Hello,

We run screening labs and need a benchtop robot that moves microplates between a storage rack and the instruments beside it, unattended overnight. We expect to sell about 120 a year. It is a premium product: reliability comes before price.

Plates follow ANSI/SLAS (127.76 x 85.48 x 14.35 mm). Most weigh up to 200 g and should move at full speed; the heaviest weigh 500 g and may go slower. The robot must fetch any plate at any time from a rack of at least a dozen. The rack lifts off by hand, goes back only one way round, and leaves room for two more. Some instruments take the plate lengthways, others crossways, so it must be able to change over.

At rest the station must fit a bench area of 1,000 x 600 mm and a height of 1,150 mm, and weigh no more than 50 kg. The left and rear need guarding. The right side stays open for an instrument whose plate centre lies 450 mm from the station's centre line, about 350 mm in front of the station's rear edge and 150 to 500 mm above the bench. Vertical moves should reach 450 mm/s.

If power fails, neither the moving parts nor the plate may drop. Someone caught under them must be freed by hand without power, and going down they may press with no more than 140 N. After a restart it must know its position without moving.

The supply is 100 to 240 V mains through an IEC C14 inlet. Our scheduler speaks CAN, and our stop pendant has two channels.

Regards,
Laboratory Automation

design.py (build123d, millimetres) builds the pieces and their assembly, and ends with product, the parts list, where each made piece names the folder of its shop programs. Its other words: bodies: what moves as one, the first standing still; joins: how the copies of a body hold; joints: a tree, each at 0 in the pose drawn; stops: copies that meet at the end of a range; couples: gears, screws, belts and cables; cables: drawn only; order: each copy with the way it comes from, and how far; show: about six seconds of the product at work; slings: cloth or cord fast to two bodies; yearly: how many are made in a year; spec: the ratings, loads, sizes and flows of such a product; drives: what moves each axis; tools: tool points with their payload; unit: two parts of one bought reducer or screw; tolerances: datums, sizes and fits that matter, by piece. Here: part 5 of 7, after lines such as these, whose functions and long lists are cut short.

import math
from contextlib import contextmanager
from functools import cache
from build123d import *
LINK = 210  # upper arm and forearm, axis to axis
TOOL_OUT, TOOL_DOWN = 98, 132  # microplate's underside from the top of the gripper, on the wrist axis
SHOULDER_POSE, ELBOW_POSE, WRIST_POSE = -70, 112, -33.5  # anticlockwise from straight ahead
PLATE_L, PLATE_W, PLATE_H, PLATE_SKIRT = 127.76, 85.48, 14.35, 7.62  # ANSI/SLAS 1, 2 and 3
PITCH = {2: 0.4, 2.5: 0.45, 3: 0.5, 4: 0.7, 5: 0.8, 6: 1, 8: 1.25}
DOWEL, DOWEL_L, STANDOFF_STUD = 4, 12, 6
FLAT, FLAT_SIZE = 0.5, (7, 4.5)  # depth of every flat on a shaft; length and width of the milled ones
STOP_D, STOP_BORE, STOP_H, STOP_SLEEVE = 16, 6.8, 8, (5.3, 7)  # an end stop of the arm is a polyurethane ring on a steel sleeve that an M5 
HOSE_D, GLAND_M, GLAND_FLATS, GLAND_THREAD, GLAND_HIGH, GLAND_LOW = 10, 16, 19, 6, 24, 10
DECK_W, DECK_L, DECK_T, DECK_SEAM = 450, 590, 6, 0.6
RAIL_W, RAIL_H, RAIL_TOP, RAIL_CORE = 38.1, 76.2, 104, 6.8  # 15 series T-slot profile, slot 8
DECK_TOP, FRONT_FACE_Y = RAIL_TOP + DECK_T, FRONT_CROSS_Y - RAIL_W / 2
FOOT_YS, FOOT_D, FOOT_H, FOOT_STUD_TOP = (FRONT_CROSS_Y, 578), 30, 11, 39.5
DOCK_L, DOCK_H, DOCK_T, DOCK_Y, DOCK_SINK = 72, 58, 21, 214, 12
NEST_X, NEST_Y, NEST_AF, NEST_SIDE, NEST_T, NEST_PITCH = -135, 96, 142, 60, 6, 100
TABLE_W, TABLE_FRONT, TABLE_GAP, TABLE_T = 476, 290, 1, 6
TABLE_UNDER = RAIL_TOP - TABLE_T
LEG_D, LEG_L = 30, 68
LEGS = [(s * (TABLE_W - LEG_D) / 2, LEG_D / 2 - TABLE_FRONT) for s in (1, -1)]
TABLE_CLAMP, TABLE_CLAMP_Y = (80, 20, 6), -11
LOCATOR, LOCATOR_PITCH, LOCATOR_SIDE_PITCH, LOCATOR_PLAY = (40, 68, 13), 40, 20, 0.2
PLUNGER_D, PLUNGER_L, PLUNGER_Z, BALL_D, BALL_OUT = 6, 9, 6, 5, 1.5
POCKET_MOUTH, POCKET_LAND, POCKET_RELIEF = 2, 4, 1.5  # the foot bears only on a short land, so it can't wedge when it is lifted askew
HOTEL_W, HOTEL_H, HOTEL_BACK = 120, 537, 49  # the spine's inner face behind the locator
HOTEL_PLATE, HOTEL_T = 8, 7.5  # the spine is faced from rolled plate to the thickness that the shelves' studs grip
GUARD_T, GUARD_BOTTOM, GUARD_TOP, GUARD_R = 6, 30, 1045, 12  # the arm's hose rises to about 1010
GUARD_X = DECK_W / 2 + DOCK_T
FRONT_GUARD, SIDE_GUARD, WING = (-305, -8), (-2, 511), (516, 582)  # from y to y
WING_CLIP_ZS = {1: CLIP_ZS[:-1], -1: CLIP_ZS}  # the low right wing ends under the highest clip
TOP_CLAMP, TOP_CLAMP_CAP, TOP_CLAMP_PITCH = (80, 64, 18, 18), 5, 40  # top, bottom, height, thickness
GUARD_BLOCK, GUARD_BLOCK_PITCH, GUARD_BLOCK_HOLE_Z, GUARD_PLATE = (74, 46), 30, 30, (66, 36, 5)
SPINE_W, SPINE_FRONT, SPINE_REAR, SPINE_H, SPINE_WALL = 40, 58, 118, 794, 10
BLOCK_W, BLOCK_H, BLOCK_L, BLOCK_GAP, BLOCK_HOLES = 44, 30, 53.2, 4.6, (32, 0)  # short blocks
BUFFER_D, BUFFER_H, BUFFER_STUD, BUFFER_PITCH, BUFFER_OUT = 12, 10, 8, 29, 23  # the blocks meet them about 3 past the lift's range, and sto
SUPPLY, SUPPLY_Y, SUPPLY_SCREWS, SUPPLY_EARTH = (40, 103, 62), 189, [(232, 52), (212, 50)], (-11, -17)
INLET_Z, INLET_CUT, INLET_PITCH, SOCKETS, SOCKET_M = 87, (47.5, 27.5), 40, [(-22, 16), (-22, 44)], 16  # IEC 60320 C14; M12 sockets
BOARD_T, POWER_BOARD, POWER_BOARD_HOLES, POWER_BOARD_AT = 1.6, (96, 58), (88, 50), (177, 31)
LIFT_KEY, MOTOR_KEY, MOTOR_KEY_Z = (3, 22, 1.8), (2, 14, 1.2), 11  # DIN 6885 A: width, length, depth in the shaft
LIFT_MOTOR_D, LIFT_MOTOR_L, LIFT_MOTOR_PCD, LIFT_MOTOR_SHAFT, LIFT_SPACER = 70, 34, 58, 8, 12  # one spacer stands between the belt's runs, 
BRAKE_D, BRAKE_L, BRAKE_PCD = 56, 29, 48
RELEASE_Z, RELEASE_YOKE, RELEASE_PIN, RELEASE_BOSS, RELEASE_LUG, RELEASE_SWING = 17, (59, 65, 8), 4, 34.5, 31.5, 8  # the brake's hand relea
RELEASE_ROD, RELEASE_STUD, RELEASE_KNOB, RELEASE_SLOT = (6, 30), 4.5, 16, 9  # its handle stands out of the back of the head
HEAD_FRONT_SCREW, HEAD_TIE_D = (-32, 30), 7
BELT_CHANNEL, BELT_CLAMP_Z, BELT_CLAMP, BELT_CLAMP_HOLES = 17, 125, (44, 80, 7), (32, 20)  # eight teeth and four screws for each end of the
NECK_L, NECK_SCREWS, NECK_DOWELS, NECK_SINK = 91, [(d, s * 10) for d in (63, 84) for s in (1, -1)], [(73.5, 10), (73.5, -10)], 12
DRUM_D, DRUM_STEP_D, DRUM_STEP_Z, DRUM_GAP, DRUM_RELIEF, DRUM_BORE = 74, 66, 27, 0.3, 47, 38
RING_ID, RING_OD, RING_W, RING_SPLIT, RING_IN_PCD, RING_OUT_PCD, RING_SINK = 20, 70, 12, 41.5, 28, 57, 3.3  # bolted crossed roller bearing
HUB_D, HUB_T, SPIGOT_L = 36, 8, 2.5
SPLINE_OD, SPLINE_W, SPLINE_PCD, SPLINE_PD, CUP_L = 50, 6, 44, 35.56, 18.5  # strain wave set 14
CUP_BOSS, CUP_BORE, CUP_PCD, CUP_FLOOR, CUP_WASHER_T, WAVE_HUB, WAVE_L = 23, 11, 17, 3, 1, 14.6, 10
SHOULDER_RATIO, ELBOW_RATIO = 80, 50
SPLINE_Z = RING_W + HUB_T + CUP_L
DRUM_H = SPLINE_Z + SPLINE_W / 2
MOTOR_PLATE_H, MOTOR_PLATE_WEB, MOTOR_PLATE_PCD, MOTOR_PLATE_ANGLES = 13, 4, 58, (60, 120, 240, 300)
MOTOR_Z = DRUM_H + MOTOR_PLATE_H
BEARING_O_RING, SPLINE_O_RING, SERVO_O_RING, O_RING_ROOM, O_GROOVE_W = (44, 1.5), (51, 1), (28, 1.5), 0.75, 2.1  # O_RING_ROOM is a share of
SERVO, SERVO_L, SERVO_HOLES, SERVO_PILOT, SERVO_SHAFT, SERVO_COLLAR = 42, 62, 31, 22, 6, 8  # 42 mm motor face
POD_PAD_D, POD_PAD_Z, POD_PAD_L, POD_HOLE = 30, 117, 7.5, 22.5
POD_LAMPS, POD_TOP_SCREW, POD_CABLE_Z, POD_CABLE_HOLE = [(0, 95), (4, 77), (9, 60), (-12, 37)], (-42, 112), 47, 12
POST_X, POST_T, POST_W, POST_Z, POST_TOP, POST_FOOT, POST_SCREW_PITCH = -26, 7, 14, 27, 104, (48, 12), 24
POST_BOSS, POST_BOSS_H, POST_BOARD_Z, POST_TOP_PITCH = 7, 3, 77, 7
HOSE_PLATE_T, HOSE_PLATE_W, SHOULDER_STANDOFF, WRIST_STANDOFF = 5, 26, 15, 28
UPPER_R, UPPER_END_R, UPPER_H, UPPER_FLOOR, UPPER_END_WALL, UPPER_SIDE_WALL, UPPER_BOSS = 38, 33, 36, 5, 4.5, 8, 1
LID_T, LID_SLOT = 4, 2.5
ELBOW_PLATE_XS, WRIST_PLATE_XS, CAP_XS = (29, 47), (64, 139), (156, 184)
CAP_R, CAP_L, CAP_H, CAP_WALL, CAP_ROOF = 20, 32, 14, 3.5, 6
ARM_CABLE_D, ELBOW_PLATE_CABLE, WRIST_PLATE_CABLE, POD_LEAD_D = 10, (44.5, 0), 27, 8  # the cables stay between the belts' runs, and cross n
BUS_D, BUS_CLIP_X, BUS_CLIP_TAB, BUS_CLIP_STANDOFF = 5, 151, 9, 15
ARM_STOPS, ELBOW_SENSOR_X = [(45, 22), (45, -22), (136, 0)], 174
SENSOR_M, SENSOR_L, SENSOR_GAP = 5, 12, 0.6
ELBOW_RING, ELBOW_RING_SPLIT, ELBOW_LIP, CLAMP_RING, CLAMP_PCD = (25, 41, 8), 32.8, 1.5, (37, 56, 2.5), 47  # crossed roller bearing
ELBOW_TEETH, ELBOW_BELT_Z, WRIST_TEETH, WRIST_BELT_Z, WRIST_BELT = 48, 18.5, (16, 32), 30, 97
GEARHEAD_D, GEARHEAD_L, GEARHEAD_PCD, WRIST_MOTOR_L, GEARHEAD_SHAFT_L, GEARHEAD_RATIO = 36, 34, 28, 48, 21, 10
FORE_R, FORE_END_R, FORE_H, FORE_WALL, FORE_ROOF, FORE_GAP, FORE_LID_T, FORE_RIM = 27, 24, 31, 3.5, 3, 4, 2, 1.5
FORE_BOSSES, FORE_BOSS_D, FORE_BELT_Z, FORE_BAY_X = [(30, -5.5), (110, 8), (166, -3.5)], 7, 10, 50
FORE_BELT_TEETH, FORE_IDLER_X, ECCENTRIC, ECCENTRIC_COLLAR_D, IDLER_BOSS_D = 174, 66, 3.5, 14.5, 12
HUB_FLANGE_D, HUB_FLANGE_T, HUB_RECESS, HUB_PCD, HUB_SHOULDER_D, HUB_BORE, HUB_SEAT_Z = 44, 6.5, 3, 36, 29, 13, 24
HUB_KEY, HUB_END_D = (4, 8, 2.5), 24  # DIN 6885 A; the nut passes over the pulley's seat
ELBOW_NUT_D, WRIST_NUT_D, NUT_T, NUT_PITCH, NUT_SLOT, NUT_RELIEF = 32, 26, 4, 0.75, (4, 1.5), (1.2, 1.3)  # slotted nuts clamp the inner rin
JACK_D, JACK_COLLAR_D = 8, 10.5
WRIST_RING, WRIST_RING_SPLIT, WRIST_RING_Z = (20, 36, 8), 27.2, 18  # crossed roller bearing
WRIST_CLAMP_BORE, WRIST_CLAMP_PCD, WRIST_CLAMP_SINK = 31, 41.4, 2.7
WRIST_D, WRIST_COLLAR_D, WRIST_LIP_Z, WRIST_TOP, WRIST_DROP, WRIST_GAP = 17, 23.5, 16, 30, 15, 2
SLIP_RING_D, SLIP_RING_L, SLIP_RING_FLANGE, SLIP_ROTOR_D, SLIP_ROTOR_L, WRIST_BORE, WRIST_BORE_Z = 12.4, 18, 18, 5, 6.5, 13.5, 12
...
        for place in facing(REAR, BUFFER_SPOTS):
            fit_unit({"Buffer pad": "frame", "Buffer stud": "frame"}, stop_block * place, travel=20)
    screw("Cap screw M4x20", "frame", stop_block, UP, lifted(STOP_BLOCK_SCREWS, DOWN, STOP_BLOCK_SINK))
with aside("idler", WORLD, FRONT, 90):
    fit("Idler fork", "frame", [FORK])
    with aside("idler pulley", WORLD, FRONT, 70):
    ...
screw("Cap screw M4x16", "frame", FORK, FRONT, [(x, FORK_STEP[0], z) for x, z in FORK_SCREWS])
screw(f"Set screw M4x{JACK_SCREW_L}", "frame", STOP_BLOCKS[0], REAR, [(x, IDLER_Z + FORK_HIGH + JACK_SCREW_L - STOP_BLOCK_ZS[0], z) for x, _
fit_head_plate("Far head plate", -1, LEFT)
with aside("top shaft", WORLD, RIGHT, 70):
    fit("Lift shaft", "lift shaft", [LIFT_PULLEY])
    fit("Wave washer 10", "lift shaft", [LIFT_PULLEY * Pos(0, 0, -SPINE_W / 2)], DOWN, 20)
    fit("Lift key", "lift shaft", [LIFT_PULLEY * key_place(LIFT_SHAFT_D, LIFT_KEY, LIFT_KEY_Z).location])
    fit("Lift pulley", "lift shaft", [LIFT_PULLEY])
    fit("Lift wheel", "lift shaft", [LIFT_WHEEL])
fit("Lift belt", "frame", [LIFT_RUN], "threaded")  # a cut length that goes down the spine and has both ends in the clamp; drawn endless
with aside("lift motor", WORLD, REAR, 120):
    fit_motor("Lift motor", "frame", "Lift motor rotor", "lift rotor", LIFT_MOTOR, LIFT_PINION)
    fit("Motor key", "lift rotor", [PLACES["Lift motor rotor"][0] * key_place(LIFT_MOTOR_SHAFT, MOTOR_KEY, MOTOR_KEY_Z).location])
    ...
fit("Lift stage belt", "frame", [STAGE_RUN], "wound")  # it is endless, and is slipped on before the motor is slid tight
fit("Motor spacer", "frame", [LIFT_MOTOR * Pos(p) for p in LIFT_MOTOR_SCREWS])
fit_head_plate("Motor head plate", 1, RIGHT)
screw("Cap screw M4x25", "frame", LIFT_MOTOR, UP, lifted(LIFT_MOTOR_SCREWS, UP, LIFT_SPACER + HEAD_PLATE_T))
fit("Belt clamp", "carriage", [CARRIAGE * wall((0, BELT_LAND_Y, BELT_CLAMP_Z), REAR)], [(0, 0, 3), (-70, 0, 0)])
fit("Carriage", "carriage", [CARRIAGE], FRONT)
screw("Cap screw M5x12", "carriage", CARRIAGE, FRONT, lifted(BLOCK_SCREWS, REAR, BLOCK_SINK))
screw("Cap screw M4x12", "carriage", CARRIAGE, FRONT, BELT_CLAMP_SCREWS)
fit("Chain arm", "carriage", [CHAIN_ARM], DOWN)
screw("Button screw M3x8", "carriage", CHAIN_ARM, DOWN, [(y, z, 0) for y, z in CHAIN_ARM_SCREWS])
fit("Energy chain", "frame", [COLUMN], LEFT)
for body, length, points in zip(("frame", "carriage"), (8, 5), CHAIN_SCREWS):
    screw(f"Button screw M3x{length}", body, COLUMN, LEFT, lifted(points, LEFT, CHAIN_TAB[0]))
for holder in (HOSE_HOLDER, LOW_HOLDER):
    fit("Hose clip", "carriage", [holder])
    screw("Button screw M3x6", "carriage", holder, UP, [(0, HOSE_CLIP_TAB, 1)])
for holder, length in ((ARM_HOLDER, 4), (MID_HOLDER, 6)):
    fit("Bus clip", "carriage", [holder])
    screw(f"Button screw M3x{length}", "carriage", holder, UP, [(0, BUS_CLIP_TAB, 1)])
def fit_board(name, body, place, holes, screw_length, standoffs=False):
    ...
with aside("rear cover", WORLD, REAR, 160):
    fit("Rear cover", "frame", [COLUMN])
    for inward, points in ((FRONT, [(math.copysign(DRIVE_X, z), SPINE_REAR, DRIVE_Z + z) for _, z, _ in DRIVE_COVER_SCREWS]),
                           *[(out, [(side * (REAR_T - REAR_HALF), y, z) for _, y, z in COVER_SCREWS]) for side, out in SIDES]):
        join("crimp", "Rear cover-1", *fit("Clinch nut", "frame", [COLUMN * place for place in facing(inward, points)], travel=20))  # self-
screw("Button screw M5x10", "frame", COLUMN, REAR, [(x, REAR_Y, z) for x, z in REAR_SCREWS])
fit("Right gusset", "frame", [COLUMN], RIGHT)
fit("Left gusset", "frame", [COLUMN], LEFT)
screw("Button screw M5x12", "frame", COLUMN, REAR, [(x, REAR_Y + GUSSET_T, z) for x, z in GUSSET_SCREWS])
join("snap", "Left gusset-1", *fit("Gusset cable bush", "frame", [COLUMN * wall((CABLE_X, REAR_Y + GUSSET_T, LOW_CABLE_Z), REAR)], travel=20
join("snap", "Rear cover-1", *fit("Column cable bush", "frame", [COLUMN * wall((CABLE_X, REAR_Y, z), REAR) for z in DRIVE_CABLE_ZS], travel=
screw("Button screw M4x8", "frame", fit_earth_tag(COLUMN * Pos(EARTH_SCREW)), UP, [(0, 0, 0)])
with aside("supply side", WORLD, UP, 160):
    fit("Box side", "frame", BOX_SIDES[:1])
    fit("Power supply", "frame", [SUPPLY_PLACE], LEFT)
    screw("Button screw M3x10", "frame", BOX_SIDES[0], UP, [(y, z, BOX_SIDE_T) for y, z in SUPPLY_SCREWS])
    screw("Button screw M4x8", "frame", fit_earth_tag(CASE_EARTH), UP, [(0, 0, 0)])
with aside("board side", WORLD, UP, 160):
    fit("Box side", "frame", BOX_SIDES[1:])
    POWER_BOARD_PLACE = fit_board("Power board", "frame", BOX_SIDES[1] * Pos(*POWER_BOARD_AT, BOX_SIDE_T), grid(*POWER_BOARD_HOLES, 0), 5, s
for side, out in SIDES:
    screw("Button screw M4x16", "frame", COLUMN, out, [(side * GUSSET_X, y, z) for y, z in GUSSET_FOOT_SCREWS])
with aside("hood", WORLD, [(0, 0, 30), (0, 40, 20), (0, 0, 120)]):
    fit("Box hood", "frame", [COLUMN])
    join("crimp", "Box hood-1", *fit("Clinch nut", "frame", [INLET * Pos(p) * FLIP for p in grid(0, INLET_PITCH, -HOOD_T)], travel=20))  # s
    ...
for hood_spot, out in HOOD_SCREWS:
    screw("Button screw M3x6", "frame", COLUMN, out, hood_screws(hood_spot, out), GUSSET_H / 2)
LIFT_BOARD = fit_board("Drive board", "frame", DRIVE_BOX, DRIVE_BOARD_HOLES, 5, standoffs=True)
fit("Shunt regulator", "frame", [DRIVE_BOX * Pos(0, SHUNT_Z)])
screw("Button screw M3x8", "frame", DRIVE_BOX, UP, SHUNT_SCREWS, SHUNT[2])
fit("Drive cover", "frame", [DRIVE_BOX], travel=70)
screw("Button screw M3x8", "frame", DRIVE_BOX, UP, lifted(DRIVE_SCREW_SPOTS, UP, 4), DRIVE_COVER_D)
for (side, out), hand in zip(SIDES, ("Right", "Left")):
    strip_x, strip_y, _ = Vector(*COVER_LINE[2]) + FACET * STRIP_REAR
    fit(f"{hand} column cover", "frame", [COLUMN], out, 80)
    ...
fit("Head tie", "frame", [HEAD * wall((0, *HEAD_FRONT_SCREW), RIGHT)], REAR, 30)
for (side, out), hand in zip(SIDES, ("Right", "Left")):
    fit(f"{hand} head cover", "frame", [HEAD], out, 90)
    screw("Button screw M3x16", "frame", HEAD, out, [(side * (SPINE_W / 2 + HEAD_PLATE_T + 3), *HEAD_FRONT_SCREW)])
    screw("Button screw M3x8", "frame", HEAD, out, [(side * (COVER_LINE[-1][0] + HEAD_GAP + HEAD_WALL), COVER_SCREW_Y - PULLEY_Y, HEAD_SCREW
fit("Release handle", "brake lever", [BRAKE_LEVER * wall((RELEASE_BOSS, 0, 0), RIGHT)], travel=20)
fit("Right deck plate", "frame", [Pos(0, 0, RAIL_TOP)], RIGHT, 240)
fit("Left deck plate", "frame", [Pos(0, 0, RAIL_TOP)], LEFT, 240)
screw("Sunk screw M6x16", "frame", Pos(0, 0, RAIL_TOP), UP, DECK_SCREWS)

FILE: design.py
# ---------------------------------------------------------------- shoulder and elbow drives
def fit_stage(joint, stage, turn, fixed, output, rotor, plate=0):
    """Builds a strain wave stage into its drum; turn is the angle at which its output stands."""
    out = stage * Rot(0, 0, turn)
    fit("Bearing O-ring", fixed, [stage * Pos(0, 0, (RING_W + RELIEF_Z) / 2)], DOWN, 30)
    with aside(f"{joint.lower()} bearing", stage, DOWN, 60):
        STEPS[-1].append({"put": [enter("Joint bearing outer ring", fixed, stage), enter("Joint bearing inner ring", output, out)], **way_in(stage, UP, 60)})
        fit("Output hub", output, [out * Pos(0, 0, RING_W)])
        screw("Sunk screw M3x12", output, out, UP, circle_of(RING_IN_PCD, 6, RING_W + HUB_T))
        fit(f"{joint} flexspline", output, [out * Pos(0, 0, RING_W + HUB_T)])
        fit("Cup washer", output, [out * Pos(0, 0, RING_W + HUB_T + CUP_FLOOR)])
        screw("Cap screw M3x8", output, out, UP, circle_of(CUP_PCD, 6, RING_W + HUB_T + CUP_FLOOR + CUP_WASHER_T, 30))
    if plate:
        fit("Elbow drive plate", fixed, [stage * Pos(0, 0, -plate)], DOWN)
    screw("Cap screw M3x25" if plate else "Cap screw M3x16", fixed, stage, DOWN, circle_of(RING_OUT_PCD, 6, -plate or RING_SINK))
    fit(f"{joint} circular spline", fixed, [stage * Pos(0, 0, SPLINE_Z)])
    screw("Cap screw M3x12", fixed, stage, UP, circle_of(SPLINE_PCD, 6, SPLINE_Z + SPLINE_W, 30))
    fit("Spline O-ring", fixed, [stage * Pos(0, 0, DRUM_H + SPLINE_RECESS_H / 2)], travel=30)
    with aside(f"{joint.lower()} servo", stage, UP, 40):
        fit("Motor plate", fixed, [stage * Pos(0, 0, DRUM_H)])
        fit("Servo O-ring", fixed, [stage * Pos(0, 0, MOTOR_Z - SERVO_GROOVE_H / 2)], travel=30)
        fit_unit({"Servo": fixed, "Servo rotor": rotor}, stage * Pos(0, 0, MOTOR_Z))
        screw("Cap screw M3x8", fixed, stage * Pos(0, 0, DRUM_H), DOWN, SERVO_SCREWS)
        fit(f"{joint} wave generator", rotor, [stage * Pos(0, 0, SPLINE_Z)], DOWN)
        fit("Washer M3", rotor, [stage * Pos(0, 0, SPLINE_Z) * FLIP])
        screw("Cap screw M3x6", rotor, stage, DOWN, [(0, 0, SPLINE_Z - 0.5)])
    screw("Cap screw M3x16", fixed, stage, UP, polar(MOTOR_PLATE_PCD, MOTOR_PLATE_ANGLES, MOTOR_Z - 3.5))


def pod_board(pod):
    return pod * wall((POST_BOARD_X, 0, POST_BOARD_Z), LEFT)


def fit_pod_post(body, pod, standoff=0):
    if standoff:
        fit(f"Standoff M3x{standoff}", body, [pod * Pos(x, y, POST_Z - standoff) for x, y, _ in POST_SCREWS], travel=110)
    fit("Pod post", body, [pod], LEFT)
    screw("Cap screw M3x20", body, pod, UP, lifted(POST_SCREWS, UP, POST_Z + POST_FOOT[1]))
    fit_board("Drive board", body, pod_board(pod), DRIVE_BOARD_HOLES, 6)


def close_pod(body, pod, plug=True):
    halves = [fit(name, body, [pod], [(0, 0, 0.8), (0, side * POD_SCREW_SEAT, 0), (0, 0, POD_PAD_Z + 20)])[0] for name, side in (("Pod boss half", -1), ("Pod screw half", 1))]
    for side, out in ((1, REAR), (-1, FRONT)):
        screw("Button screw M3x8", body, pod, out, [(POST_X, side * POD_SCREW_SEAT, POST_SIDE_Z)])
    screw("Tapping screw 2.9x9.5", body, pod, REAR, [(POD_TOP_SCREW[0], 2.5, POD_TOP_SCREW[1])])
    if plug:
        join("snap", *fit("Hole plug", body, [pod * Pos(0, 0, POD_PAD_Z)], travel=20), *halves)


join("press", "Carriage-1", *fit("Dowel", "carriage", [CARRIAGE * Pos(x, y, z - DOWEL_L / 2) for x, y, z in on_ledge(NECK_DOWELS)], travel=20))
with aside("shoulder drive", WORLD, [(0, 0, DOWEL_L), (0, -150, 0)]):
    fit("Shoulder drum", "carriage", [SHOULDER_STAGE])
    fit_stage("Shoulder", SHOULDER_STAGE, -SHOULDER_POSE, "carriage", "upper arm", "shoulder rotor")
    fit_pod_post("carriage", SHOULDER_POD, SHOULDER_STANDOFF)
screw("Cap screw M5x40", "carriage", SHOULDER_STAGE, DOWN, [(-d, y, DRUM_GAP + NECK_SINK) for d, y in NECK_SCREWS])
close_pod("carriage", SHOULDER_POD)

# ---------------------------------------------------------------- upper arm and forearm
ELBOW_BELT, WRIST_LOOP = (ELBOW_TEETH, ELBOW_TEETH, 2 * LINK // 3 + ELBOW_TEETH, 3), (*WRIST_TEETH, WRIST_BELT, 3)
ELBOW_RUN, WRIST_RUN, FORE_RUN = UPPER * Pos(0, 0, ELBOW_BELT_Z), UPPER * Pos(WRIST_MOTOR_X, 0, WRIST_BELT_Z), FORE * Pos(0, 0, FORE_BELT_Z)
HUB_TURN, WRIST_FLATS = 60, WRIST_POSE  # where the key of the elbow's hub and the flat and notch of the wrist shaft face, in the forearm
ELBOW_SHIFT, FORE_SHIFT = shift_for(ELBOW_BELT, ELBOW_POSE + HUB_TURN), shift_for(FORE_BELT, WRIST_FLATS)
ELBOW_TURN, ELBOW_MESH = meshed(ELBOW_BELT, (0, ELBOW_POSE + HUB_TURN), ELBOW_SHIFT)
JACK_TURN, WRIST_MESH = meshed(FORE_BELT, (HUB_TURN, WRIST_FLATS), FORE_SHIFT)
JACK_LOW, WRIST_PULLEY, JACK_FLATS = FORE_RUN * JACK_TURN, FORE_RUN * WRIST_MESH, ELBOW_POSE + JACK_TURN.orientation.Z
WRIST_SHIFT = shift_for(WRIST_LOOP, JACK_FLATS)
WRIST_PINION, JACK_TOP = [WRIST_RUN * place for place in meshed(WRIST_LOOP, (0, JACK_FLATS), WRIST_SHIFT)]
ELBOW_AXIS, HUB, FORE_IDLER = UPPER * Pos(LINK, 0, 0), FORE * Pos(0, 0, HUB_Z) * Rot(0, 0, HUB_TURN), FORE * Pos(IDLER_PIVOT) * Pos(-ECCENTRIC, 0)
LAMP, WRIST_CLAMP, IDLER_WHEEL_PLACE = WRIST * Pos(0, 0, FORE_H), WRIST * Pos(0, 0, WRIST_RING_TOP), FORE_IDLER * Pos(0, 0, 1 - BUSH_L)
BUS_HOLDER = UPPER * Pos(BUS_CLIP_X, 0, UPPER_FLOOR + BUS_CLIP_STANDOFF) * Rot(0, 0, -90)

with aside("upper arm", WORLD, UP, 500):
    fit("Upper arm", "upper arm", [UPPER])
    fit_stops("upper arm", UPPER, DOWN, [(x, y, 0) for x, y in ARM_STOPS])
    fit("Home sensor", "upper arm", [UPPER * Pos(ELBOW_SENSOR_X, 0, SENSOR_GAP - FORE_GAP) * FLIP])
    fit("Sensor lock nut", "upper arm", [UPPER * Pos(ELBOW_SENSOR_X, 0, UPPER_FLOOR)])
    fit(f"Standoff M3x{BUS_CLIP_STANDOFF}", "upper arm", [BUS_HOLDER * Pos(0, BUS_CLIP_TAB, -BUS_CLIP_STANDOFF)])
    fit("Bus clip", "upper arm", [BUS_HOLDER])
    screw("Button screw M3x6", "upper arm", BUS_HOLDER, UP, [(0, BUS_CLIP_TAB, 1)])
    fit_unit({"Elbow bearing outer ring": "upper arm", "Elbow bearing inner ring": "forearm"}, ELBOW_AXIS * Pos(0, 0, ELBOW_LIP))
    fit("Clamp ring", "upper arm", [ELBOW_AXIS * Pos(0, 0, ELBOW_LIP + ELBOW_RING[2])])
    screw("Sunk screw M3x8", "upper arm", ELBOW_AXIS, UP, circle_of(CLAMP_PCD, 6, ELBOW_LIP + ELBOW_RING[2] + CLAMP_RING[2]))
screw("Cap screw M3x12", "upper arm", UPPER, UP, circle_of(RING_IN_PCD, 6, UPPER_FLOOR))
with aside("forearm", WORLD, DOWN, 90):
    fit("Forearm", "forearm", [FORE])
    with aside("elbow hub", WORLD, UP, 40):
        fit("Elbow hub", "forearm", [HUB])
        fit("Jackshaft sleeve", "jackshaft", [HUB * Pos(0, 0, JACK_W)])
        for z, way in ((0, DOWN), (HUB_L - JACK_W, UP)):
            join("press", fit_bearing("688", "forearm", "jackshaft", HUB * Pos(0, 0, z), way)[0], "Elbow hub-1")
    screw("Cap screw M3x10", "forearm", FORE, DOWN, circle_of(HUB_PCD, 6, HUB_SEAT_Z))
    with aside("jackshaft", WORLD, DOWN, 80):
        fit("Jackshaft", "jackshaft", [FORE * JACK_TURN])
        fit("Jackshaft pulley", "jackshaft", [JACK_LOW * FLIP])
        pulley_screw("jackshaft", JACK_LOW, JACK_D, 8)
    fit_unit({"Wrist bearing outer ring": "forearm", "Wrist bearing inner ring": "gripper"}, WRIST * Pos(0, 0, WRIST_RING_Z))
    fit("Wrist clamp", "forearm", [WRIST_CLAMP])
    screw("Cap screw M2.5x8", "forearm", WRIST_CLAMP, UP, lifted(WRIST_CLAMP_SCREWS, DOWN, WRIST_CLAMP_SINK))
    with aside("wrist shaft", WORLD, DOWN, 60):
        fit("Wrist shaft", "gripper", [WRIST * Rot(0, 0, WRIST_FLATS)])
        fit("Wrist pulley", "gripper", [WRIST_PULLEY], DOWN)
        pulley_screw("gripper", WRIST_PULLEY, WRIST_D, 5)
    join("press", "Wrist bearing inner ring-1", "Wrist shaft-1")
    fit("Wrist nut", "gripper", [WRIST * Pos(0, 0, WRIST_RING_TOP)], travel=20)
    with aside("tensioner", WORLD, DOWN, 40):
        fit("Idler wheel", "tensioner", [IDLER_WHEEL_PLACE])
        outer, inner = fit_bearing("63801", "tensioner", "forearm", IDLER_WHEEL_PLACE, DOWN)
        fit("Eccentric bush", "forearm", [FORE_IDLER], DOWN)
        join("press", outer, "Idler wheel-1")
        join("press", inner, "Eccentric bush-1")
    screw("Button screw M3x16", "forearm", FORE_IDLER, DOWN, [(ECCENTRIC, 0, -BUSH_L)])
    fit("Forearm belt", "forearm", [FORE_RUN], "wound")  # it is endless, and is walked over the pulleys' flanges while it is slack
    fit("Forearm lid", "forearm", [FORE], DOWN, 40)
    screw("Button screw M3x8", "forearm", FORE, DOWN, FORE_LID_SCREWS)
    fit("Lamp board", "forearm", [LAMP])
    fit_unit({"Slip ring": "forearm", "Slip ring rotor": "gripper"}, LAMP * Pos(0, 0, BOARD_T))
    join("glue", "Slip ring-1", "Lamp board-1")  # with silicone; the two are changed as one
    join("press", *fit("Rotor bush", "gripper", [WRIST * Pos(0, 0, WRIST_BORE_Z - ROTOR_BUSH_L)], DOWN, 40), "Wrist shaft-1", "Slip ring rotor-1")
    fit("Lamp dome", "forearm", [LAMP])
    screw("Cap screw M2.5x20", "forearm", LAMP, UP, lifted(LAMP_HOLES, UP, DOME_H - DOME_SINK))
    fit("Low gland", "forearm", [LAMP * Pos(0, 0, DOME_H)])
join("press", "Elbow bearing inner ring-1", "Elbow hub-1")
fit("Elbow nut", "forearm", [HUB * Pos(0, 0, HUB_NUT_Z) * Rot(0, 0, 90)])
fit("Hub key", "forearm", [HUB * key_place(HUB_END_D, HUB_KEY, HUB_KEY_Z).location], [(0, 0, 5), (60, 0, 0)])
fit("Elbow pulley", "forearm", [ELBOW_RUN * ELBOW_MESH])
screw("Set screw M4x6", "forearm", ELBOW_RUN * ELBOW_MESH, RIGHT, [(key_top(HUB_END_D, HUB_KEY) + 6, 0, 0)])
fit("Jackshaft pulley", "jackshaft", [JACK_TOP])
pulley_screw("jackshaft", JACK_TOP, JACK_D, 8)
with aside("elbow drive", WORLD, UP, 450):
    fit("Elbow drum", "upper arm", [ELBOW_STAGE])
    fit_stage("Elbow", ELBOW_STAGE, ELBOW_TURN.orientation.Z, "upper arm", "elbow pulley", "elbow rotor", LID_T)
    join("glue", "Elbow drive plate-1", *fit("Arm cable bush", "upper arm", [ELBOW_STAGE * Pos(ELBOW_PLATE_CABLE)], travel=20))
    fit("Elbow drive pulley", "elbow pulley", [ELBOW_RUN * ELBOW_TURN], DOWN)
    screw("Cap screw M3x30", "elbow pulley", ELBOW_RUN * ELBOW_TURN, DOWN, circle_of(RING_IN_PCD, 6, -3.5))
    fit_pod_post("upper arm", ELBOW_POD)
    fit("Hose plate", "upper arm", [ELBOW_POD * Pos(0, 0, POST_TOP)])
    screw("Cap screw M3x10", "upper arm", ELBOW_POD, UP, lifted(POST_TOP_SCREWS, UP, HOSE_PLATE_T))
    fit_unit({"Hose swivel": "upper arm", "Hose swivel sleeve": "carriage"}, ELBOW_POD * Pos(0, 0, POST_TOP + HOSE_PLATE_T))
fit("Elbow belt", "upper arm", [ELBOW_RUN], "wound")  # it is endless; the drive is lowered into it 8 nearer the elbow, and then slid back
screw("Button screw M3x10", "upper arm", ELBOW_STAGE, UP, rim_screws(ELBOW_PLATE_XS, 0))

with aside("wrist drive", WORLD, UP, 160):
    fit("Wrist drive plate", "upper arm", [UPPER * Pos(0, 0, UPPER_H)])
    join("glue", "Wrist drive plate-1", *fit("Arm cable bush", "upper arm", [WRIST_MOTOR * Pos(p) for p in WRIST_PLATE_CABLES], travel=20))
    fit_motor("Wrist gearmotor", "upper arm", "Wrist gearmotor shaft", "wrist rotor", WRIST_MOTOR, WRIST_PINION)
    screw("Button screw M3x8", "upper arm", UPPER * Pos(0, 0, UPPER_H), DOWN, GEARHEAD_SCREWS)
    fit("Wrist pinion", "wrist rotor", [WRIST_PINION * FLIP])
    screw("Set screw M3x4", "wrist rotor", WRIST_PINION * FLIP, RIGHT, [(SERVO_SHAFT / 2 - FLAT + 4, 0, 7 / 2 + 4.5)])
    fit_pod_post("upper arm", WRIST_POD, WRIST_STANDOFF)
fit("Wrist belt", "upper arm", [WRIST_RUN], "wound")  # it is endless, goes in round the pinion, and slips over the jackshaft's pulley
screw("Button screw M3x10", "upper arm", ELBOW_STAGE, UP, rim_screws(WRIST_PLATE_XS, 0))
fit("Elbow cap", "upper arm", [UPPER * Pos(0, 0, UPPER_H)])
screw("Button screw M3x10", "upper arm", ELBOW_STAGE, UP, rim_screws(CAP_XS, 0))
fit_unit({"Low swivel": "upper arm", "Low swivel sleeve": "forearm"}, ELBOW_STAGE * Pos(LINK, 0, CAP_H))
close_pod("upper arm", ELBOW_POD, plug=False)
close_pod("upper arm", WRIST_POD)

# ---------------------------------------------------------------- gripper
GRIP_MOTOR, GRIP_BOARD = GRIPPER * Pos(0, LEAD_Y, GRIP_MOTOR_Z), GRIPPER * wall((0, GRIP_BOARD_Y, FRAME_BOARD_Z), FRONT)
LEAD_AXIS = GRIPPER * wall((0, LEAD_Y, LEAD_Z), RIGHT)
MINI_RAIL = GRIPPER * Pos(0, MINI_Y, MINI_Z) * FLIP
MOTOR_GEAR, SCREW_GEAR = GRIPPER * Pos(0, LEAD_Y, LEAD_Z) * Rot(0, 0, -90), LEAD_AXIS * Rot(0, 0, 180 / MITRE_TEETH - 90)
HANDS = [(1, RIGHT, "Right", "right jaw"), (-1, LEFT, "Left", "left jaw")]

with aside("gripper", WORLD, DOWN, 40):
    fit("Gripper frame", "gripper", [GRIPPER])
    fit("Board spacer", "gripper", [GRIP_BOARD * Pos(p) * FLIP for p in DRIVE_BOARD_HOLES], DOWN)
    fit_board("Drive board", "gripper", GRIP_BOARD, DRIVE_BOARD_HOLES, 8)
    fit_motor("Grip gearmotor", "gripper", "Grip gearmotor shaft", "grip rotor", GRIP_MOTOR, MOTOR_GEAR, (0, -1, 0.06))
    screw("Cap screw M2x6", "gripper", GRIP_MOTOR, DOWN, grid(GRIP_MOTOR_PITCH, 0, -FRAME_SHELF[1]))
    fit("Motor mitre gear", "grip rotor", [MOTOR_GEAR], DOWN)
    screw("Set screw M3x3", "grip rotor", MOTOR_GEAR, RIGHT, [(GRIP_MOTOR_SHAFT / 2 - FLAT + 3, 0, MITRE_SCREW_Z)])
    fit("Jaw rail", "gripper", [MINI_RAIL])
    screw("Cap screw M3x8", "gripper", GRIPPER, DOWN, [(x, y, MINI_Z - MINI_H + MINI_SINK) for x, y in MINI_SCREWS])
    for side, out, hand, body in HANDS:
        fit("Jaw rail block", body, [MINI_RAIL * Pos(side * JAW_X, 0, 0)], out)
    with aside("lead screw", WORLD, DOWN, 50):
        fit("Lead screw", "lead screw", [SCREW_GEAR])
        fit("Screw mitre gear", "lead screw", [SCREW_GEAR], travel=80)
        screw("Set screw M3x3", "lead screw", SCREW_GEAR, RIGHT, [(LEAD_D / 2 - FLAT + 3, 0, MITRE_SCREW_Z)])
        for side, out, hand, body in HANDS:
            with aside(body, GRIPPER, out, 60):
                fit(f"{hand} jaw", body, [GRIPPER * Pos(side * JAW_X, 0, JAW_Z)])
                fit(f"{hand} lead nut", body, [GRIPPER * wall((side * (JAW_X + JAW_LUG_X - JAW_LUG[0] / 2), LEAD_Y, LEAD_Z), out)])
                join("glue", f"{hand} lead nut-1", f"{hand} jaw-1")  # with retaining compound
    fit("Wave washer 4", "lead screw", [LEAD_AXIS * Pos(0, 0, -FRAME_BEAM[0] / 2)], DOWN, 20)
    for side, out, hand, body in HANDS:
        screw("Button screw M3x8", body, GRIPPER * Pos(side * JAW_X, 0, JAW_Z), DOWN, JAW_SCREWS)
        with aside(f"{hand.lower()} end plate", GRIPPER, out, 40):
            fit(f"{hand} end plate", "gripper", [GRIPPER * wall((side * FRAME_BEAM[0] / 2, 0, 0), out)])
            join("press", fit_bearing("684", "gripper", "lead screw", GRIPPER * wall((side * FRAME_BEAM[0] / 2, LEAD_Y, LEAD_Z), out), DOWN)[0], f"{hand} end plate-1")
        screw("Sunk screw M3x10", "gripper", GRIPPER, out, [(side * (FRAME_BEAM[0] / 2 + END_T), y, FRAME_BEAM_Z) for y in END_SCREW_YS])
screw("Cap screw M4x30", "gripper", GRIPPER, RIGHT, [PINCH_BOLT])
join("clamp", "Gripper frame-1", "Wrist shaft-1")
for side, out, hand, body in HANDS:
    fit(f"{hand} gripper cover", "gripper", [GRIPPER], out, 90)
    screw("Button screw M3x8", "gripper", GRIPPER, out, [(side * (FRAME_TOP[0] / 2 + 3), *GRIP_TOP_SCREW), (side * (FRAME_BEAM[0] / 2 + END_T + 3), *GRIP_LOW_SCREW)])
    toed = GRIPPER * Pos(side * jaw_end(0)[0] + side * JAW_X, 0) * Rot(0, 0, -side * FINGER_TOE)
    finger, = fit("Finger", body, [toed * wall(((side - 1) * FINGER_T / 2, 0, 0), RIGHT)], (0, 0, side))
    screw("Button screw M3x12", body, toed, out, [(side * FINGER_T, y, FINGER_SCREW_Z) for y in FINGER_SCREW_YS])
    join("glue", finger, *fit("Finger pad", body, [toed * wall(point, (-side, 0, 0)) for point in grid(0, PAD_PITCH, PAD_Z, y=-TOOL_OUT)], travel=20))
fit("Microplate", "left jaw", [GRIPPER * Pos(0, -TOOL_OUT, -TOOL_DOWN)], FRONT, PLATE_W)

# ---------------------------------------------------------------- nest, docking table, guards and hotel
NEST, TABLE, HOTEL = Pos(NEST_X, NEST_Y, DECK_TOP), Pos(0, 0, TABLE_UNDER), Pos(0, 0, RAIL_TOP) * HOTEL_PLACES[0]
TABS = [TABLE * place * wall((0, 0, 0), FRONT) for place in TAB_PLACES]
GUARD_SIDE, GUARD_REAR = wall((-GUARD_X - GUARD_T, 0, 0), RIGHT), wall((0, DECK_L + GUARD_T, 0), FRONT)
BALL_SEATED = LOCATOR_PLAY + PLUNGER_Z - POCKET_LAND - (math.sqrt(2) - 1) * BALL_D / 2  # how far a ball stands out when it bears on the foot's flank
GUARD_POST = wall((-GUARD_X, DOCK_Y, TABLE_UNDER), RIGHT)

fit("Regrip nest", "frame", [NEST])
screw("Sunk screw M5x12", "frame", NEST, UP, NEST_HOLES)
with aside("table", WORLD, FRONT, 60):
    fit("Table", "frame", [TABLE])
    fit("Leg", "frame", [Pos(x, y, TABLE_UNDER - LEG_L) for x, y in LEGS], DOWN)
    fit("Tab holder", "frame", [TABLE * place for place in TAB_PLACES], DOWN)
    screw("Sunk screw M5x12", "frame", TABLE, UP, [(x, y, TABLE_T) for x, y in LEGS] + spots(TAB_PLACES, HOLDER_SCREWS, TABLE_T))
    fit_feet(LEGS, TABLE_UNDER - LEG_L)
    fit("Docking tab", "frame", TABS)
    for tab in TABS[:2]:
        screw("Cap screw M5x12", "frame", tab, UP, lifted(TAB_SCREWS, DOWN, 5))
    HOTEL_BALLS = []
    for k, place in enumerate(HOTEL_PLACES):
        locator, = fit("Locator", "frame", [Pos(0, 0, RAIL_TOP) * place])
        for plunger in [Pos(0, 0, RAIL_TOP) * place * mouth for mouth in facing(RIGHT, PLUNGER_SPOTS)]:
            shell, ball = enter("Plunger", "frame", plunger), enter("Plunger ball", "frame", plunger * Pos(0, 0, BALL_OUT if k else BALL_SEATED))
            STEPS[-1].append({"put": [shell, ball], **way_in(plunger, UP, 15)})
            join("press", shell, locator)
            HOTEL_BALLS += [] if k else [ball]
    screw("Sunk screw M4x18", "frame", WORLD, UP, spots(HOTEL_PLACES, LOCATOR_SCREWS, RAIL_TOP + LOCATOR[2]))
fit("Table clamp", "frame", [Pos(0, TABLE_CLAMP_Y, RAIL_TOP)])
screw("Sunk screw M4x20", "frame", Pos(0, TABLE_CLAMP_Y, RAIL_TOP), UP, TABLE_CLAMP_HOLES)
fit("Guard block", "frame", [GUARD_POST], REAR)
screw("Cap screw M4x30", "frame", GUARD_POST, REAR, [(x, GUARD_BLOCK[1] - GUARD_BLOCK_SINK, DOCK_T - z) for x, _, z in DOCK_TOP_HOLES])
fit("Side guard", "frame", [GUARD_SIDE], DOWN)
guard_screw(6, 16, GUARD_SIDE, SIDE_GUARD_HOLES)
fit("Guard plate", "frame", [GUARD_POST * Pos(0, GUARD_BLOCK_HOLE_Z, -GUARD_T - GUARD_PLATE[2])], DOWN)
screw("Cap screw M5x25", "frame", GUARD_POST, UP, grid(GUARD_BLOCK_PITCH, 0, DOCK_T - GUARD_PLATE_SINK, y=GUARD_BLOCK_HOLE_Z))
fit("Front guard", "frame", [GUARD_SIDE], DOWN)
guard_screw(6, 16, GUARD_SIDE, [FRONT_GUARD_HOLE])
guard_screw(5, 25, GUARD_SIDE, FRONT_GUARD_TAB_HOLES)
fit("Rear guard", "frame", [GUARD_REAR], DOWN)
guard_screw(8, 20, GUARD_REAR, REAR_GUARD_HOLES)
for side, turn, wing in ((1, 0, "Wing guard"), (-1, 90, "High wing guard")):
    clips = [Pos(side * GUARD_X, DECK_L, z) * Rot(0, 0, turn) for z in WING_CLIP_ZS[side]]
    fit("Guard clip", "frame", clips, RIGHT if side > 0 else REAR)
    fit(wing, "frame", [wall((side * (GUARD_X + GUARD_T / 2) - GUARD_T / 2, WING[0], 0), RIGHT)], REAR, 960)
    for clip in clips:
        for out, point in CLIP_SCREWS:
            screw("Button screw M4x20", "frame", clip, out, [point])
for y in (FRONT_GUARD[1] + SIDE_GUARD[0], SIDE_GUARD[1] + WING[0]):
    clamp = Pos(-GUARD_X - GUARD_T / 2, y / 2, GUARD_TOP) * Rot(0, 0, -90)
    fit("Guard clamp", "frame", [clamp])
    screw("Nylon screw M4x6", "frame", clamp, FRONT, [(s * TOP_CLAMP_PITCH / 2, -TOP_CLAMP[3] / 2, -7) for s in (1, -1)])
with aside("hotel", WORLD, UP, 60):
    fit("Hotel spine", "frame", [HOTEL * wall((0, -HOTEL_BACK, 0), FRONT)])
    for shelf in fit("Shelf", "frame", [HOTEL * Pos(0, -HOTEL_BACK, z) for z in SHELF_ZS], REAR, 30):
        join("snap", shelf, "Hotel spine-1")
    fit("Hotel foot", "frame", [HOTEL], DOWN)
    screw("Sunk screw M4x16", "frame", HOTEL, FRONT, [(x, -HOTEL_BACK - HOTEL_T, z) for x, z in HOTEL_SCREWS])
STEPS[-1][-1]["aside"] = {ball: heading(HOTEL, (LOCATOR_PLAY - BALL_SEATED, 0, 0)) for ball in HOTEL_BALLS}
join("rests", "Hotel foot-1", "Table-1")


# ================================================================ pieces
ALUMINIUM, PROFILE, SHEET, TURNED_STEEL, SHEET_STEEL = "aluminium 6061-T6", "aluminium 6063-T6", "aluminium 5052-H32", "stainless steel 303", "stainless steel 304"
BRIGHT, SATIN, PALE, GREY, BLACK = "aluminium", "anodised aluminium", "#dededa paint", "#bcbfbb paint", "black anodised"
PAINT, PLASTIC, STAINLESS = "#d4cfc4 paint", "#c3c4cb plastic", "stainless steel"
SCREW_NORMS = {"Cap": "ISO4762", "Button": "ISO7380", "Sunk": "ISO10642", "Set": "ISO4026"}


def made(folder, material, finish, **words):
    return {"folder": folder, "material": material, "finish": finish, **words}


def bought(name, material, grams=None, finish=None, **words):
    return {"bought": name, "material": material, "finish": finish or material, **({"grams": grams} if grams else {}), **words}


def threads(out, points, size, depth, pitch=None, male=False):
    return [{"male": male, "d": size, "pitch": pitch or PITCH[size], "from": list(p), "to": list(q)} for p, q in zip(points, lifted(points, out, -depth))]


def pulley_thread(teeth, bore):
    return threads(RIGHT, [(pitch_r(teeth, 3), 0, 0)], 4, pitch_r(teeth, 3) - bore / 2)


def hub_thread(face, bore):
    return threads(RIGHT, [(bore / 2 + 4, 0, face / 2 + 4.5)], 3, 4)


def gear_thread(bore):
    return threads(RIGHT, [(MITRE_HUB / 2, 0, MITRE_SCREW_Z)], 3, (MITRE_HUB - bore) / 2)


def parallel_key(width, length, _):
    return bought(f"parallel key DIN 6885 A {width} x {width} x {length}", "steel")


def o_ring(bore, cord):
    return bought(f"O-ring {bore} x {cord}", "rubber NBR", finish="black rubber")


def standoff(length):
    return bought(f"hex standoff M3 x {length}, male and female", "steel", threads=threads(UP, [(0, 0, 0)], 3, STANDOFF_STUD, male=True) + threads(UP, [(0, 0, length)], 3, standoff_thread(length)))


ENCODER = "batteryless multi-turn absolute encoder (BiSS-C)"
SERVO_NAME = f"brushless servo motor 42 mm, 36 V 60 W, 0.19 N m, with shaft seal and {ENCODER}"
LIFT_MOTOR_NAME = f"flat brushless servo motor 70 mm, 36 V 60 W, 0.64 N m at 2 A and 900 rpm, with keyway and {ENCODER}"
WRIST_MOTOR_NAME = f"brushless servo motor 42 mm, 36 V 30 W, with {ENCODER} and planetary gearbox {GEARHEAD_RATIO}:1"
GRIP_MOTOR_NAME = f"brushless motor 22 mm, 36 V 10 W, with {ENCODER} and planetary gearbox 4:1"
BRAKE_NAME = "spring-applied holding brake 1.2 N m, 36 V 9 W, with self-returning hand release"  # three times what the arm and its payload ask
SHOULDER_GEAR, ELBOW_GEAR = [f"strain wave gear set, size 14, {ratio}:1" for ratio in (SHOULDER_RATIO, ELBOW_RATIO)]
JOINT_BEARING, ELBOW_BEARING = "crossed roller bearing 20 x 70 x 12, sealed, with mounting holes", "crossed roller bearing 25 x 41 x 8, sealed"
LEAD_SCREW_NAME, SLIP_RING_NAME = "lead screw Tr6 x 1, left and right hand, with two nuts", "capsule slip ring 12.4 mm, 6 ways, 2 A"
WRIST_BEARING, IDLER_BEARING = "crossed roller bearing 20 x 36 x 8, sealed and preloaded", "ball bearing 63801, 12 x 21 x 7, sealed"
FOOT_NAME, BUFFER_NAME = f"levelling foot {FOOT_D} mm, M6", f"polyurethane buffer {BUFFER_D} x {BUFFER_H}, 90 Shore A, with M4 stud"
PLUNGER_NAME, LIFT_RAIL_NAME = f"smooth ball plunger {PLUNGER_D} x {PLUNGER_L}, 7 to 13 N", "profile rail 20 with two short blocks"
SWIVEL_NAME, GLAND_STUB = f"swivel conduit fitting M16 x 1.5 for {HOSE_D} mm hose", threads(UP, [(0, 0, 0)], GLAND_M, GLAND_THREAD, 1.5, male=True)

# Pulleys and the lead screw are stock items, which their suppliers bore, drill and turn to order.
PIECES = {
    "Side rail": made("side_rail", PROFILE, SATIN),
    "Cross rail": made("cross_rail", PROFILE, SATIN),
    "Spine": made("spine", PROFILE, BLACK),
    "Corner block": made("corner_block", ALUMINIUM, SATIN),
    "Docking block": made("docking_block", ALUMINIUM, SATIN),
    "Foot plate": made("foot_plate", ALUMINIUM, SATIN),
    "Leg": made("leg", ALUMINIUM, SATIN),
    "Tab holder": made("tab_holder", ALUMINIUM, SATIN),
    "Docking tab": made("docking_tab", ALUMINIUM, SATIN),
    "Table clamp": made("table_clamp", ALUMINIUM, SATIN),
    "Locator": made("locator", ALUMINIUM, SATIN),
    "Guard clip": made("guard_clip", ALUMINIUM, SATIN),
    "Guard clamp": made("guard_clamp", ALUMINIUM, SATIN),
    "Guard block": made("guard_block", ALUMINIUM, SATIN),
    "Stop block": made("stop_block", ALUMINIUM, SATIN),
    "Idler fork": made("idler_fork", ALUMINIUM, SATIN),
    "Motor head plate": made("motor_head_plate", ALUMINIUM, SATIN),
    "Far head plate": made("far_head_plate", ALUMINIUM, SATIN),
    "Pod post": made("pod_post", ALUMINIUM, SATIN),
    "Hose plate": made("hose_plate", ALUMINIUM, SATIN),
    "Box side": made("box_side", ALUMINIUM, SATIN),
    "Gripper frame": made("gripper_frame", ALUMINIUM, SATIN),
    "Right end plate": made("right_end_plate", ALUMINIUM, SATIN),
    "Left end plate": made("left_end_plate", ALUMINIUM, SATIN),
    "Right jaw": made("right_jaw", ALUMINIUM, SATIN),
    "Left jaw": made("left_jaw", ALUMINIUM, SATIN),
    "Motor plate": made("motor_plate", ALUMINIUM, SATIN),
    "Clamp ring": made("clamp_ring", ALUMINIUM, SATIN),
    "Right deck plate": made("right_deck_plate", ALUMINIUM, PALE),
    "Left deck plate": made("left_deck_plate", ALUMINIUM, PALE),
    "Table": made("table", ALUMINIUM, GREY),
    "Regrip nest": made("regrip_nest", ALUMINIUM, GREY),
    "Carriage": made("carriage", ALUMINIUM, BRIGHT),
    "Shoulder drum": made("shoulder_drum", ALUMINIUM, BRIGHT),
    "Elbow drum": made("elbow_drum", ALUMINIUM, BRIGHT),
    "Upper arm": made("upper_arm", ALUMINIUM, BRIGHT),
    "Forearm": made("forearm", ALUMINIUM, BRIGHT),
    "Elbow drive plate": made("elbow_drive_plate", ALUMINIUM, BRIGHT),
    "Wrist drive plate": made("wrist_drive_plate", ALUMINIUM, BRIGHT),
    "Elbow cap": made("elbow_cap", ALUMINIUM, BRIGHT),
    "Wrist clamp": made("wrist_clamp", ALUMINIUM, BRIGHT),
    "Forearm lid": made("forearm_lid", ALUMINIUM, BRIGHT),
    "Hotel foot": made("hotel_foot", ALUMINIUM, BLACK),
    "Hotel spine": made("hotel_spine", ALUMINIUM, BLACK),
    "Guard plate": made("guard_plate", ALUMINIUM, BLACK),
    "Shelf": made("shelf", "ABS", "#eceae2 plastic"),
    "Front guard": made("front_guard", "PC", "clear"),
    "Side guard": made("side_guard", "PC", "clear"),
    "Wing guard": made("wing_guard", "PC", "clear"),
    "High wing guard": made("high_wing_guard", "PC", "clear"),
    "Rear guard": made("rear_guard", "PC", "clear"),
    "Right column cover": made("right_column_cover", SHEET, PAINT, inside="black paint"),
    "Left column cover": made("left_column_cover", SHEET, PAINT, inside="black paint"),
    "Rear cover": made("rear_cover", SHEET, PAINT),
    "Right gusset": made("right_gusset", SHEET, SATIN),
    "Left gusset": made("left_gusset", SHEET, SATIN),
    "Box hood": made("box_hood", SHEET, SATIN),
    "Right strip": made("right_strip", "acrylic", "#4f86d0 plastic"),
    "Left strip": made("left_strip", "acrylic", "#4f86d0 plastic"),
    "Right head cover": made("right_head_cover", "ABS", PLASTIC),
    "Left head cover": made("left_head_cover", "ABS", PLASTIC),
    "Drive cover": made("drive_cover", "ABS", PLASTIC),
    "Pod screw half": made("pod_screw_half", "ABS", PLASTIC),
    "Pod boss half": made("pod_boss_half", "ABS", PLASTIC),
    "Right gripper cover": made("right_gripper_cover", "ABS", PLASTIC),
    "Left gripper cover": made("left_gripper_cover", "ABS", PLASTIC),
    "Idler axle": made("idler_axle", TURNED_STEEL, STAINLESS),
    "Lift shaft": made("lift_shaft", TURNED_STEEL, STAINLESS),
    "Output hub": made("output_hub", TURNED_STEEL, STAINLESS),
    "Elbow hub": made("elbow_hub", TURNED_STEEL, STAINLESS, threads=threads(UP, [(0, 0, HUB_END_Z)], ELBOW_RING[0], HUB_END_Z - HUB_NUT_Z, NUT_PITCH, male=True)),
    "Jackshaft": made("jackshaft", TURNED_STEEL, STAINLESS),

    "Wrist shaft": made("wrist_shaft", TURNED_STEEL, STAINLESS, threads=threads(UP, [(0, 0, WRIST_TOP)], WRIST_RING[0], WRIST_TOP - WRIST_RING_TOP, NUT_PITCH, male=True)),
    "Eccentric bush": made("eccentric_bush", TURNED_STEEL, STAINLESS),
    "Cup washer": made("cup_washer", SHEET_STEEL, STAINLESS),
    "Finger": made("finger", SHEET_STEEL, STAINLESS),
    "Finger pad": made("finger_pad", "rubber NBR", "black rubber"),
    "Lamp dome": made("lamp_dome", "acrylic", "#9aa4ff plastic"),
    "Power board": made("power_board", "FR4", "green plastic"),
    "Drive board": made("drive_board", "FR4", "green plastic"),
    "Lamp board": made("lamp_board", "FR4", "green plastic"),
    "Elbow nut": made("elbow_nut", TURNED_STEEL, STAINLESS, threads=threads(UP, [(0, 0, NUT_T)], ELBOW_RING[0], NUT_T, NUT_PITCH)),
    "Wrist nut": made("wrist_nut", TURNED_STEEL, STAINLESS, threads=threads(UP, [(0, 0, NUT_T)], WRIST_RING[0], NUT_T, NUT_PITCH)),
    "Idler wheel": made("idler_wheel", TURNED_STEEL, STAINLESS),
    "Chain arm": made("chain_arm", SHEET_STEEL, STAINLESS),
    "Microplate": bought("microplate, 96 wells, ANSI/SLAS", "PS", 55, "black plastic", prop=True),
    "Lift motor": bought(LIFT_MOTOR_NAME, "steel", 380, "blackened steel", threads=threads(UP, LIFT_MOTOR_SCREWS, 4, 8) + threads(DOWN, circle_of(BRAKE_PCD, 3, -LIFT_MOTOR_L), 3, 7)),
    "Lift motor rotor": bought(LIFT_MOTOR_NAME, "steel", 200),
    "Lift brake": bought(BRAKE_NAME, "steel", 330, "blackened steel"),
    "Lift brake disc": bought(BRAKE_NAME, "steel", 35),
    "Lift brake lever": bought(BRAKE_NAME, "steel", 20, "zinc steel", threads=threads(RIGHT, [(RELEASE_BOSS, 0, 0)], 5, RELEASE_BOSS - RELEASE_YOKE[0] / 2)),
    "Release handle": bought(f"screw-in lever M5 with ball knob {RELEASE_KNOB}", "steel", 9, "black plastic", threads=threads(UP, [(0, 0, 0)], 5, RELEASE_STUD, male=True)),
    "Servo": bought(SERVO_NAME, "steel", 360, "blackened steel", threads=threads(DOWN, grid(SERVO_HOLES, SERVO_HOLES, 0), 3, 6)),
    "Servo rotor": bought(SERVO_NAME, "steel", 100, threads=threads(DOWN, [(0, 0, 0.2 + SPLINE_Z - MOTOR_Z)], 3, 7)),
    "Wrist gearmotor": bought(WRIST_MOTOR_NAME, "steel", 440, "blackened steel", threads=threads(DOWN, circle_of(GEARHEAD_PCD, 4, 0, 45), 3, 6)),
    "Wrist gearmotor shaft": bought(WRIST_MOTOR_NAME, "steel", 60),
    "Grip gearmotor": bought(GRIP_MOTOR_NAME, "steel", 80, threads=threads(DOWN, grid(GRIP_MOTOR_PITCH, 0, 0), 2, 4)),
    "Grip gearmotor shaft": bought(GRIP_MOTOR_NAME, "steel", 12),
    "Shoulder circular spline": bought(SHOULDER_GEAR, "steel", 40),
    "Shoulder flexspline": bought(SHOULDER_GEAR, "steel", 18),
    "Shoulder wave generator": bought(SHOULDER_GEAR, "steel", 32),
    "Elbow circular spline": bought(ELBOW_GEAR, "steel", 40),
    "Elbow flexspline": bought(ELBOW_GEAR, "steel", 18),
    "Elbow wave generator": bought(ELBOW_GEAR, "steel", 32),
    "Joint bearing outer ring": bought(JOINT_BEARING, "steel", 195),
    "Joint bearing inner ring": bought(JOINT_BEARING, "steel", 95, threads=threads(DOWN, circle_of(RING_IN_PCD, 6, 0), 3, RING_W)),
    "Elbow bearing outer ring": bought(ELBOW_BEARING, "steel", 28),
    "Elbow bearing inner ring": bought(ELBOW_BEARING, "steel", 22),
    "Wrist bearing outer ring": bought(WRIST_BEARING, "steel", 23),
    "Wrist bearing inner ring": bought(WRIST_BEARING, "steel", 17),
    "Bearing 684 outer ring": {"bought": "BEARING 684"},
    "Bearing 684 inner ring": {"bought": "BEARING 684"},
    "Bearing 688 outer ring": {"bought": "BEARING 688"},
    "Bearing 688 inner ring": {"bought": "BEARING 688"},
    "Bearing 6800 outer ring": {"bought": "BEARING 6800"},
    "Bearing 6800 inner ring": {"bought": "BEARING 6800"},
    "Bearing 63801 outer ring": bought(IDLER_BEARING, "steel", 5),
    "Bearing 63801 inner ring": bought(IDLER_BEARING, "steel", 3),
    "Lift rail": bought(LIFT_RAIL_NAME, "steel", 1540, "blackened steel"),
    "Lift rail block": bought(LIFT_RAIL_NAME, "steel", 220, threads=threads(UP, grid(*BLOCK_HOLES[::-1], BLOCK_H), 5, 6)),
    "Jaw rail": bought("miniature profile rail 9 with two blocks", "steel", 43),
    "Jaw rail block": bought("miniature profile rail 9 with two blocks", "steel", 16, threads=threads(UP, grid(*MINI_HOLES, MINI_BLOCK[2]), 3, 3.5)),
    "Lead screw": bought(LEAD_SCREW_NAME, "stainless steel", 21),
    "Right lead nut": bought(LEAD_SCREW_NAME, "bronze", 3),
    "Left lead nut": bought(LEAD_SCREW_NAME, "bronze", 3),
    "Motor mitre gear": bought("mitre gear, module 0.6, 24 teeth, bore 4", "brass", threads=gear_thread(GRIP_MOTOR_SHAFT)),
    "Screw mitre gear": bought("mitre gear, module 0.6, 24 teeth, bore 6", "brass", threads=gear_thread(LEAD_D)),
    "Lift belt": bought("toothed belt HTD 5M, 15 wide, steel cords, cut to 356 teeth", "rubber", 110, "black rubber"),
    "Lift stage belt": bought("toothed belt GT3 3M, 9 wide, 108 teeth", "rubber", 7, "black rubber"),
    "Elbow belt": bought("toothed belt GT3 3M, 9 wide, 188 teeth", "rubber", 12, "black rubber"),
    "Wrist belt": bought("toothed belt GT3 3M, 6 wide, 97 teeth", "rubber", 4, "black rubber"),
    "Forearm belt": bought("toothed belt GT3 3M, 6 wide, 174 teeth", "rubber", 8, "black rubber"),
    "Belt clamp": bought("belt clamp plate HTD 5M for 15 wide, 16 teeth", "aluminium", threads=threads(DOWN, BELT_CLAMP_SPOTS, 4, BELT_CLAMP[2])),
    "Lift pulley": bought("pulley HTD 5M, 32 teeth, bore 10 with keyway", "aluminium"),
    "Lift idler": bought("idler pulley HTD 5M, 32 teeth", "aluminium"),
    "Lift wheel": bought("pulley GT3 3M, 80 teeth, bore 10 with keyway", "aluminium"),
    "Lift pinion": bought("pulley GT3 3M, 16 teeth, bore 8 with keyway", "steel", threads=hub_thread(10, LIFT_MOTOR_SHAFT)),
    "Wrist pinion": bought("pulley GT3 3M, 16 teeth, bore 6", "aluminium", threads=hub_thread(7, SERVO_SHAFT)),
    "Jackshaft pulley": bought("pulley GT3 3M, 32 teeth, bore 8", "aluminium", threads=pulley_thread(WRIST_TEETH[1], JACK_D)),
    "Wrist pulley": bought("pulley GT3 3M, 32 teeth, bore 17", "aluminium", threads=pulley_thread(WRIST_TEETH[1], WRIST_D)),
    "Elbow pulley": bought("pulley GT3 3M, 48 teeth, bore 24 with keyway", "aluminium", threads=pulley_thread(ELBOW_TEETH, HUB_END_D)),
    "Elbow drive pulley": bought("flange pulley GT3 3M, 48 teeth, six holes on 28", "aluminium"),
    "Lift key": parallel_key(*LIFT_KEY),
    "Motor key": parallel_key(*MOTOR_KEY),
    "Hub key": parallel_key(*HUB_KEY),
    "Slip ring": bought(SLIP_RING_NAME, "PA6", 6, "black plastic"),
    "Slip ring rotor": bought(SLIP_RING_NAME, "PA6", 3, "black plastic"),
    "Rotor bush": bought("slit rubber bush 5 x 10 x 4", "rubber", finish="black rubber"),
    "Bearing O-ring": o_ring(*BEARING_O_RING),
    "Spline O-ring": o_ring(*SPLINE_O_RING),
    "Servo O-ring": o_ring(*SERVO_O_RING),
    "Wave washer 10": bought("crest-to-crest wave washer 10.2 x 13 x 0.2, 3 turns of 3.5 waves, 2 high", "spring steel", finish="blackened steel", flexible=True),
    "Wave washer 4": bought("crest-to-crest wave washer 4.1 x 5.8 x 0.15, 5 turns of 2.5 waves, 2 high", "spring steel", finish="blackened steel", flexible=True),
    "Plunger": bought(PLUNGER_NAME, "stainless steel", 1),
    "Plunger ball": bought(PLUNGER_NAME, "stainless steel", 0.5),
    "Buffer pad": bought(BUFFER_NAME, "rubber", finish="black rubber"),
    "Buffer stud": bought(BUFFER_NAME, "steel", finish="zinc steel", threads=threads(UP, [(0, 0, 0)], 4, BUFFER_STUD, male=True)),
    "End cap": bought("end cap 38.1 x 76.2 for the T-slot profile", "PA6", finish="#d8d6cf plastic"),
    "Head tie": bought(f"round spacer {HEAD_TIE_D} x {SPINE_W}, M3 at both ends", "aluminium", threads=threads(UP, [(0, 0, SPINE_W / 2)], 3, 10) + threads(DOWN, [(0, 0, -SPINE_W / 2)], 3, 10)),
    "Nylon screw M4x6": bought("set screw M4 x 6, nylon", "PA6", finish="white plastic", threads=threads(UP, [(0, 0, 0)], 4, 6, male=True)),
    "Bus clip": bought("P-clip 5 mm", "PA6", finish="black plastic"),
    "Power supply": bought("power supply 100-240 V to 36 V 7.6 A 275 W, enclosed, with M4 earth terminal", "aluminium", 420,
                           threads=threads(RIGHT, [(SUPPLY[0] / 2, y - SUPPLY_Y, z) for y, z in SUPPLY_SCREWS], 3, 6) + threads(UP, [(*SUPPLY_EARTH, SUPPLY[2])], 4, 8)),
    "Mains inlet": bought("mains inlet IEC 60320 C14 with two-pole switch and 4 A fuse", "PA6", 35, "black plastic"),
    "Panel socket": bought("panel socket M12, 8 poles, M16 thread", "brass", 22, "nickel", threads=threads(UP, [(0, 0, 0)], SOCKET_M, 12, 1.5, male=True)),
    "Socket lock nut": bought("lock nut M16 x 1.5", "brass", finish="nickel", threads=threads(DOWN, [(0, 0, 0)], SOCKET_M, 3, 1.5)),
    "Earth tag": bought("ring terminal M4 for the earth wire", "brass"),
    "Home sensor": bought("inductive home sensor M5 x 0.5, 5 V, 1 mm on all metals, with lamp", "stainless steel", threads=threads(UP, [(0, 0, 0)], SENSOR_M, SENSOR_L, 0.5, male=True)),
    "Sensor lock nut": bought("lock nut M5 x 0.5", "stainless steel", threads=threads(DOWN, [(0, 0, 0)], SENSOR_M, 2.5, 0.5)),
    "Energy chain": bought("energy chain 8 x 11, radius 25, with end brackets", "PA6", 75, "black plastic"),
    "Hose clip": bought("P-clip 10 mm", "PA6", finish="black plastic"),
    "Hose swivel": bought(SWIVEL_NAME, "PA6", finish="black plastic", threads=GLAND_STUB),
    "Hose swivel sleeve": bought(SWIVEL_NAME, "PA6", finish="black plastic"),
    "Low swivel": bought(f"low {SWIVEL_NAME}", "PA6", finish="black plastic", threads=GLAND_STUB),
    "Low swivel sleeve": bought(f"low {SWIVEL_NAME}", "PA6", finish="black plastic"),
    "Low gland": bought("low cable gland M16 x 1.5", "PA6", finish="black plastic", threads=GLAND_STUB),
    "Hole plug": bought("blanking plug 22.5 mm", "LDPE", finish=PLASTIC),
    "Stop sleeve": bought("spacer 5.3 x 7 x 8", "steel"),
    "Stop ring": bought(f"polyurethane buffer ring {STOP_BORE} x {STOP_D} x {STOP_H}, 90 Shore A", "rubber", finish="#d9c24a rubber"),
    "Toothed washer": bought("toothed washer DIN 6798 A 4.3", "steel", finish="zinc steel"),
    "Shunt regulator": bought("shunt regulator 39 V 50 W, on an aluminium base", "aluminium", 35, "black anodised"),
    "Foot pad": bought(FOOT_NAME, "PA6", finish="black plastic"),
    "Foot stud": bought(FOOT_NAME, "steel", finish="zinc steel", threads=threads(UP, [(0, 0, FOOT_STUD_TOP)], 6, FOOT_STUD_TOP - FOOT_H - 3, male=True)),
    "Angle bracket": bought("angle bracket 38 x 38 for slot 8", "aluminium"),
    "Slot nut": bought("slot nut M6 for slot 8", "steel", finish="zinc steel", threads=threads(UP, [(0, 0, 1.2)], 6, 7.6)),
    "Standoff M3x5": standoff(5),
    "Standoff M3x15": standoff(15),
    "Standoff M3x28": standoff(28),
    "Motor spacer": bought("spacer 4.3 x 7 x 12", "steel"),
    "Shim ring": bought("shim ring 8 x 10.5 x 0.5", "steel"),
    "Idler sleeve": bought("distance sleeve 8 x 10.5 x 8", "steel"),
    "Jackshaft sleeve": bought("distance sleeve 8 x 10.5 x 21.5", "steel"),
    "Strip tape": bought("double-sided foam tape 25 x 0.6", "foam", finish="white foam"),
    "Dowel": {"bought": "ISO2338 4x12"},
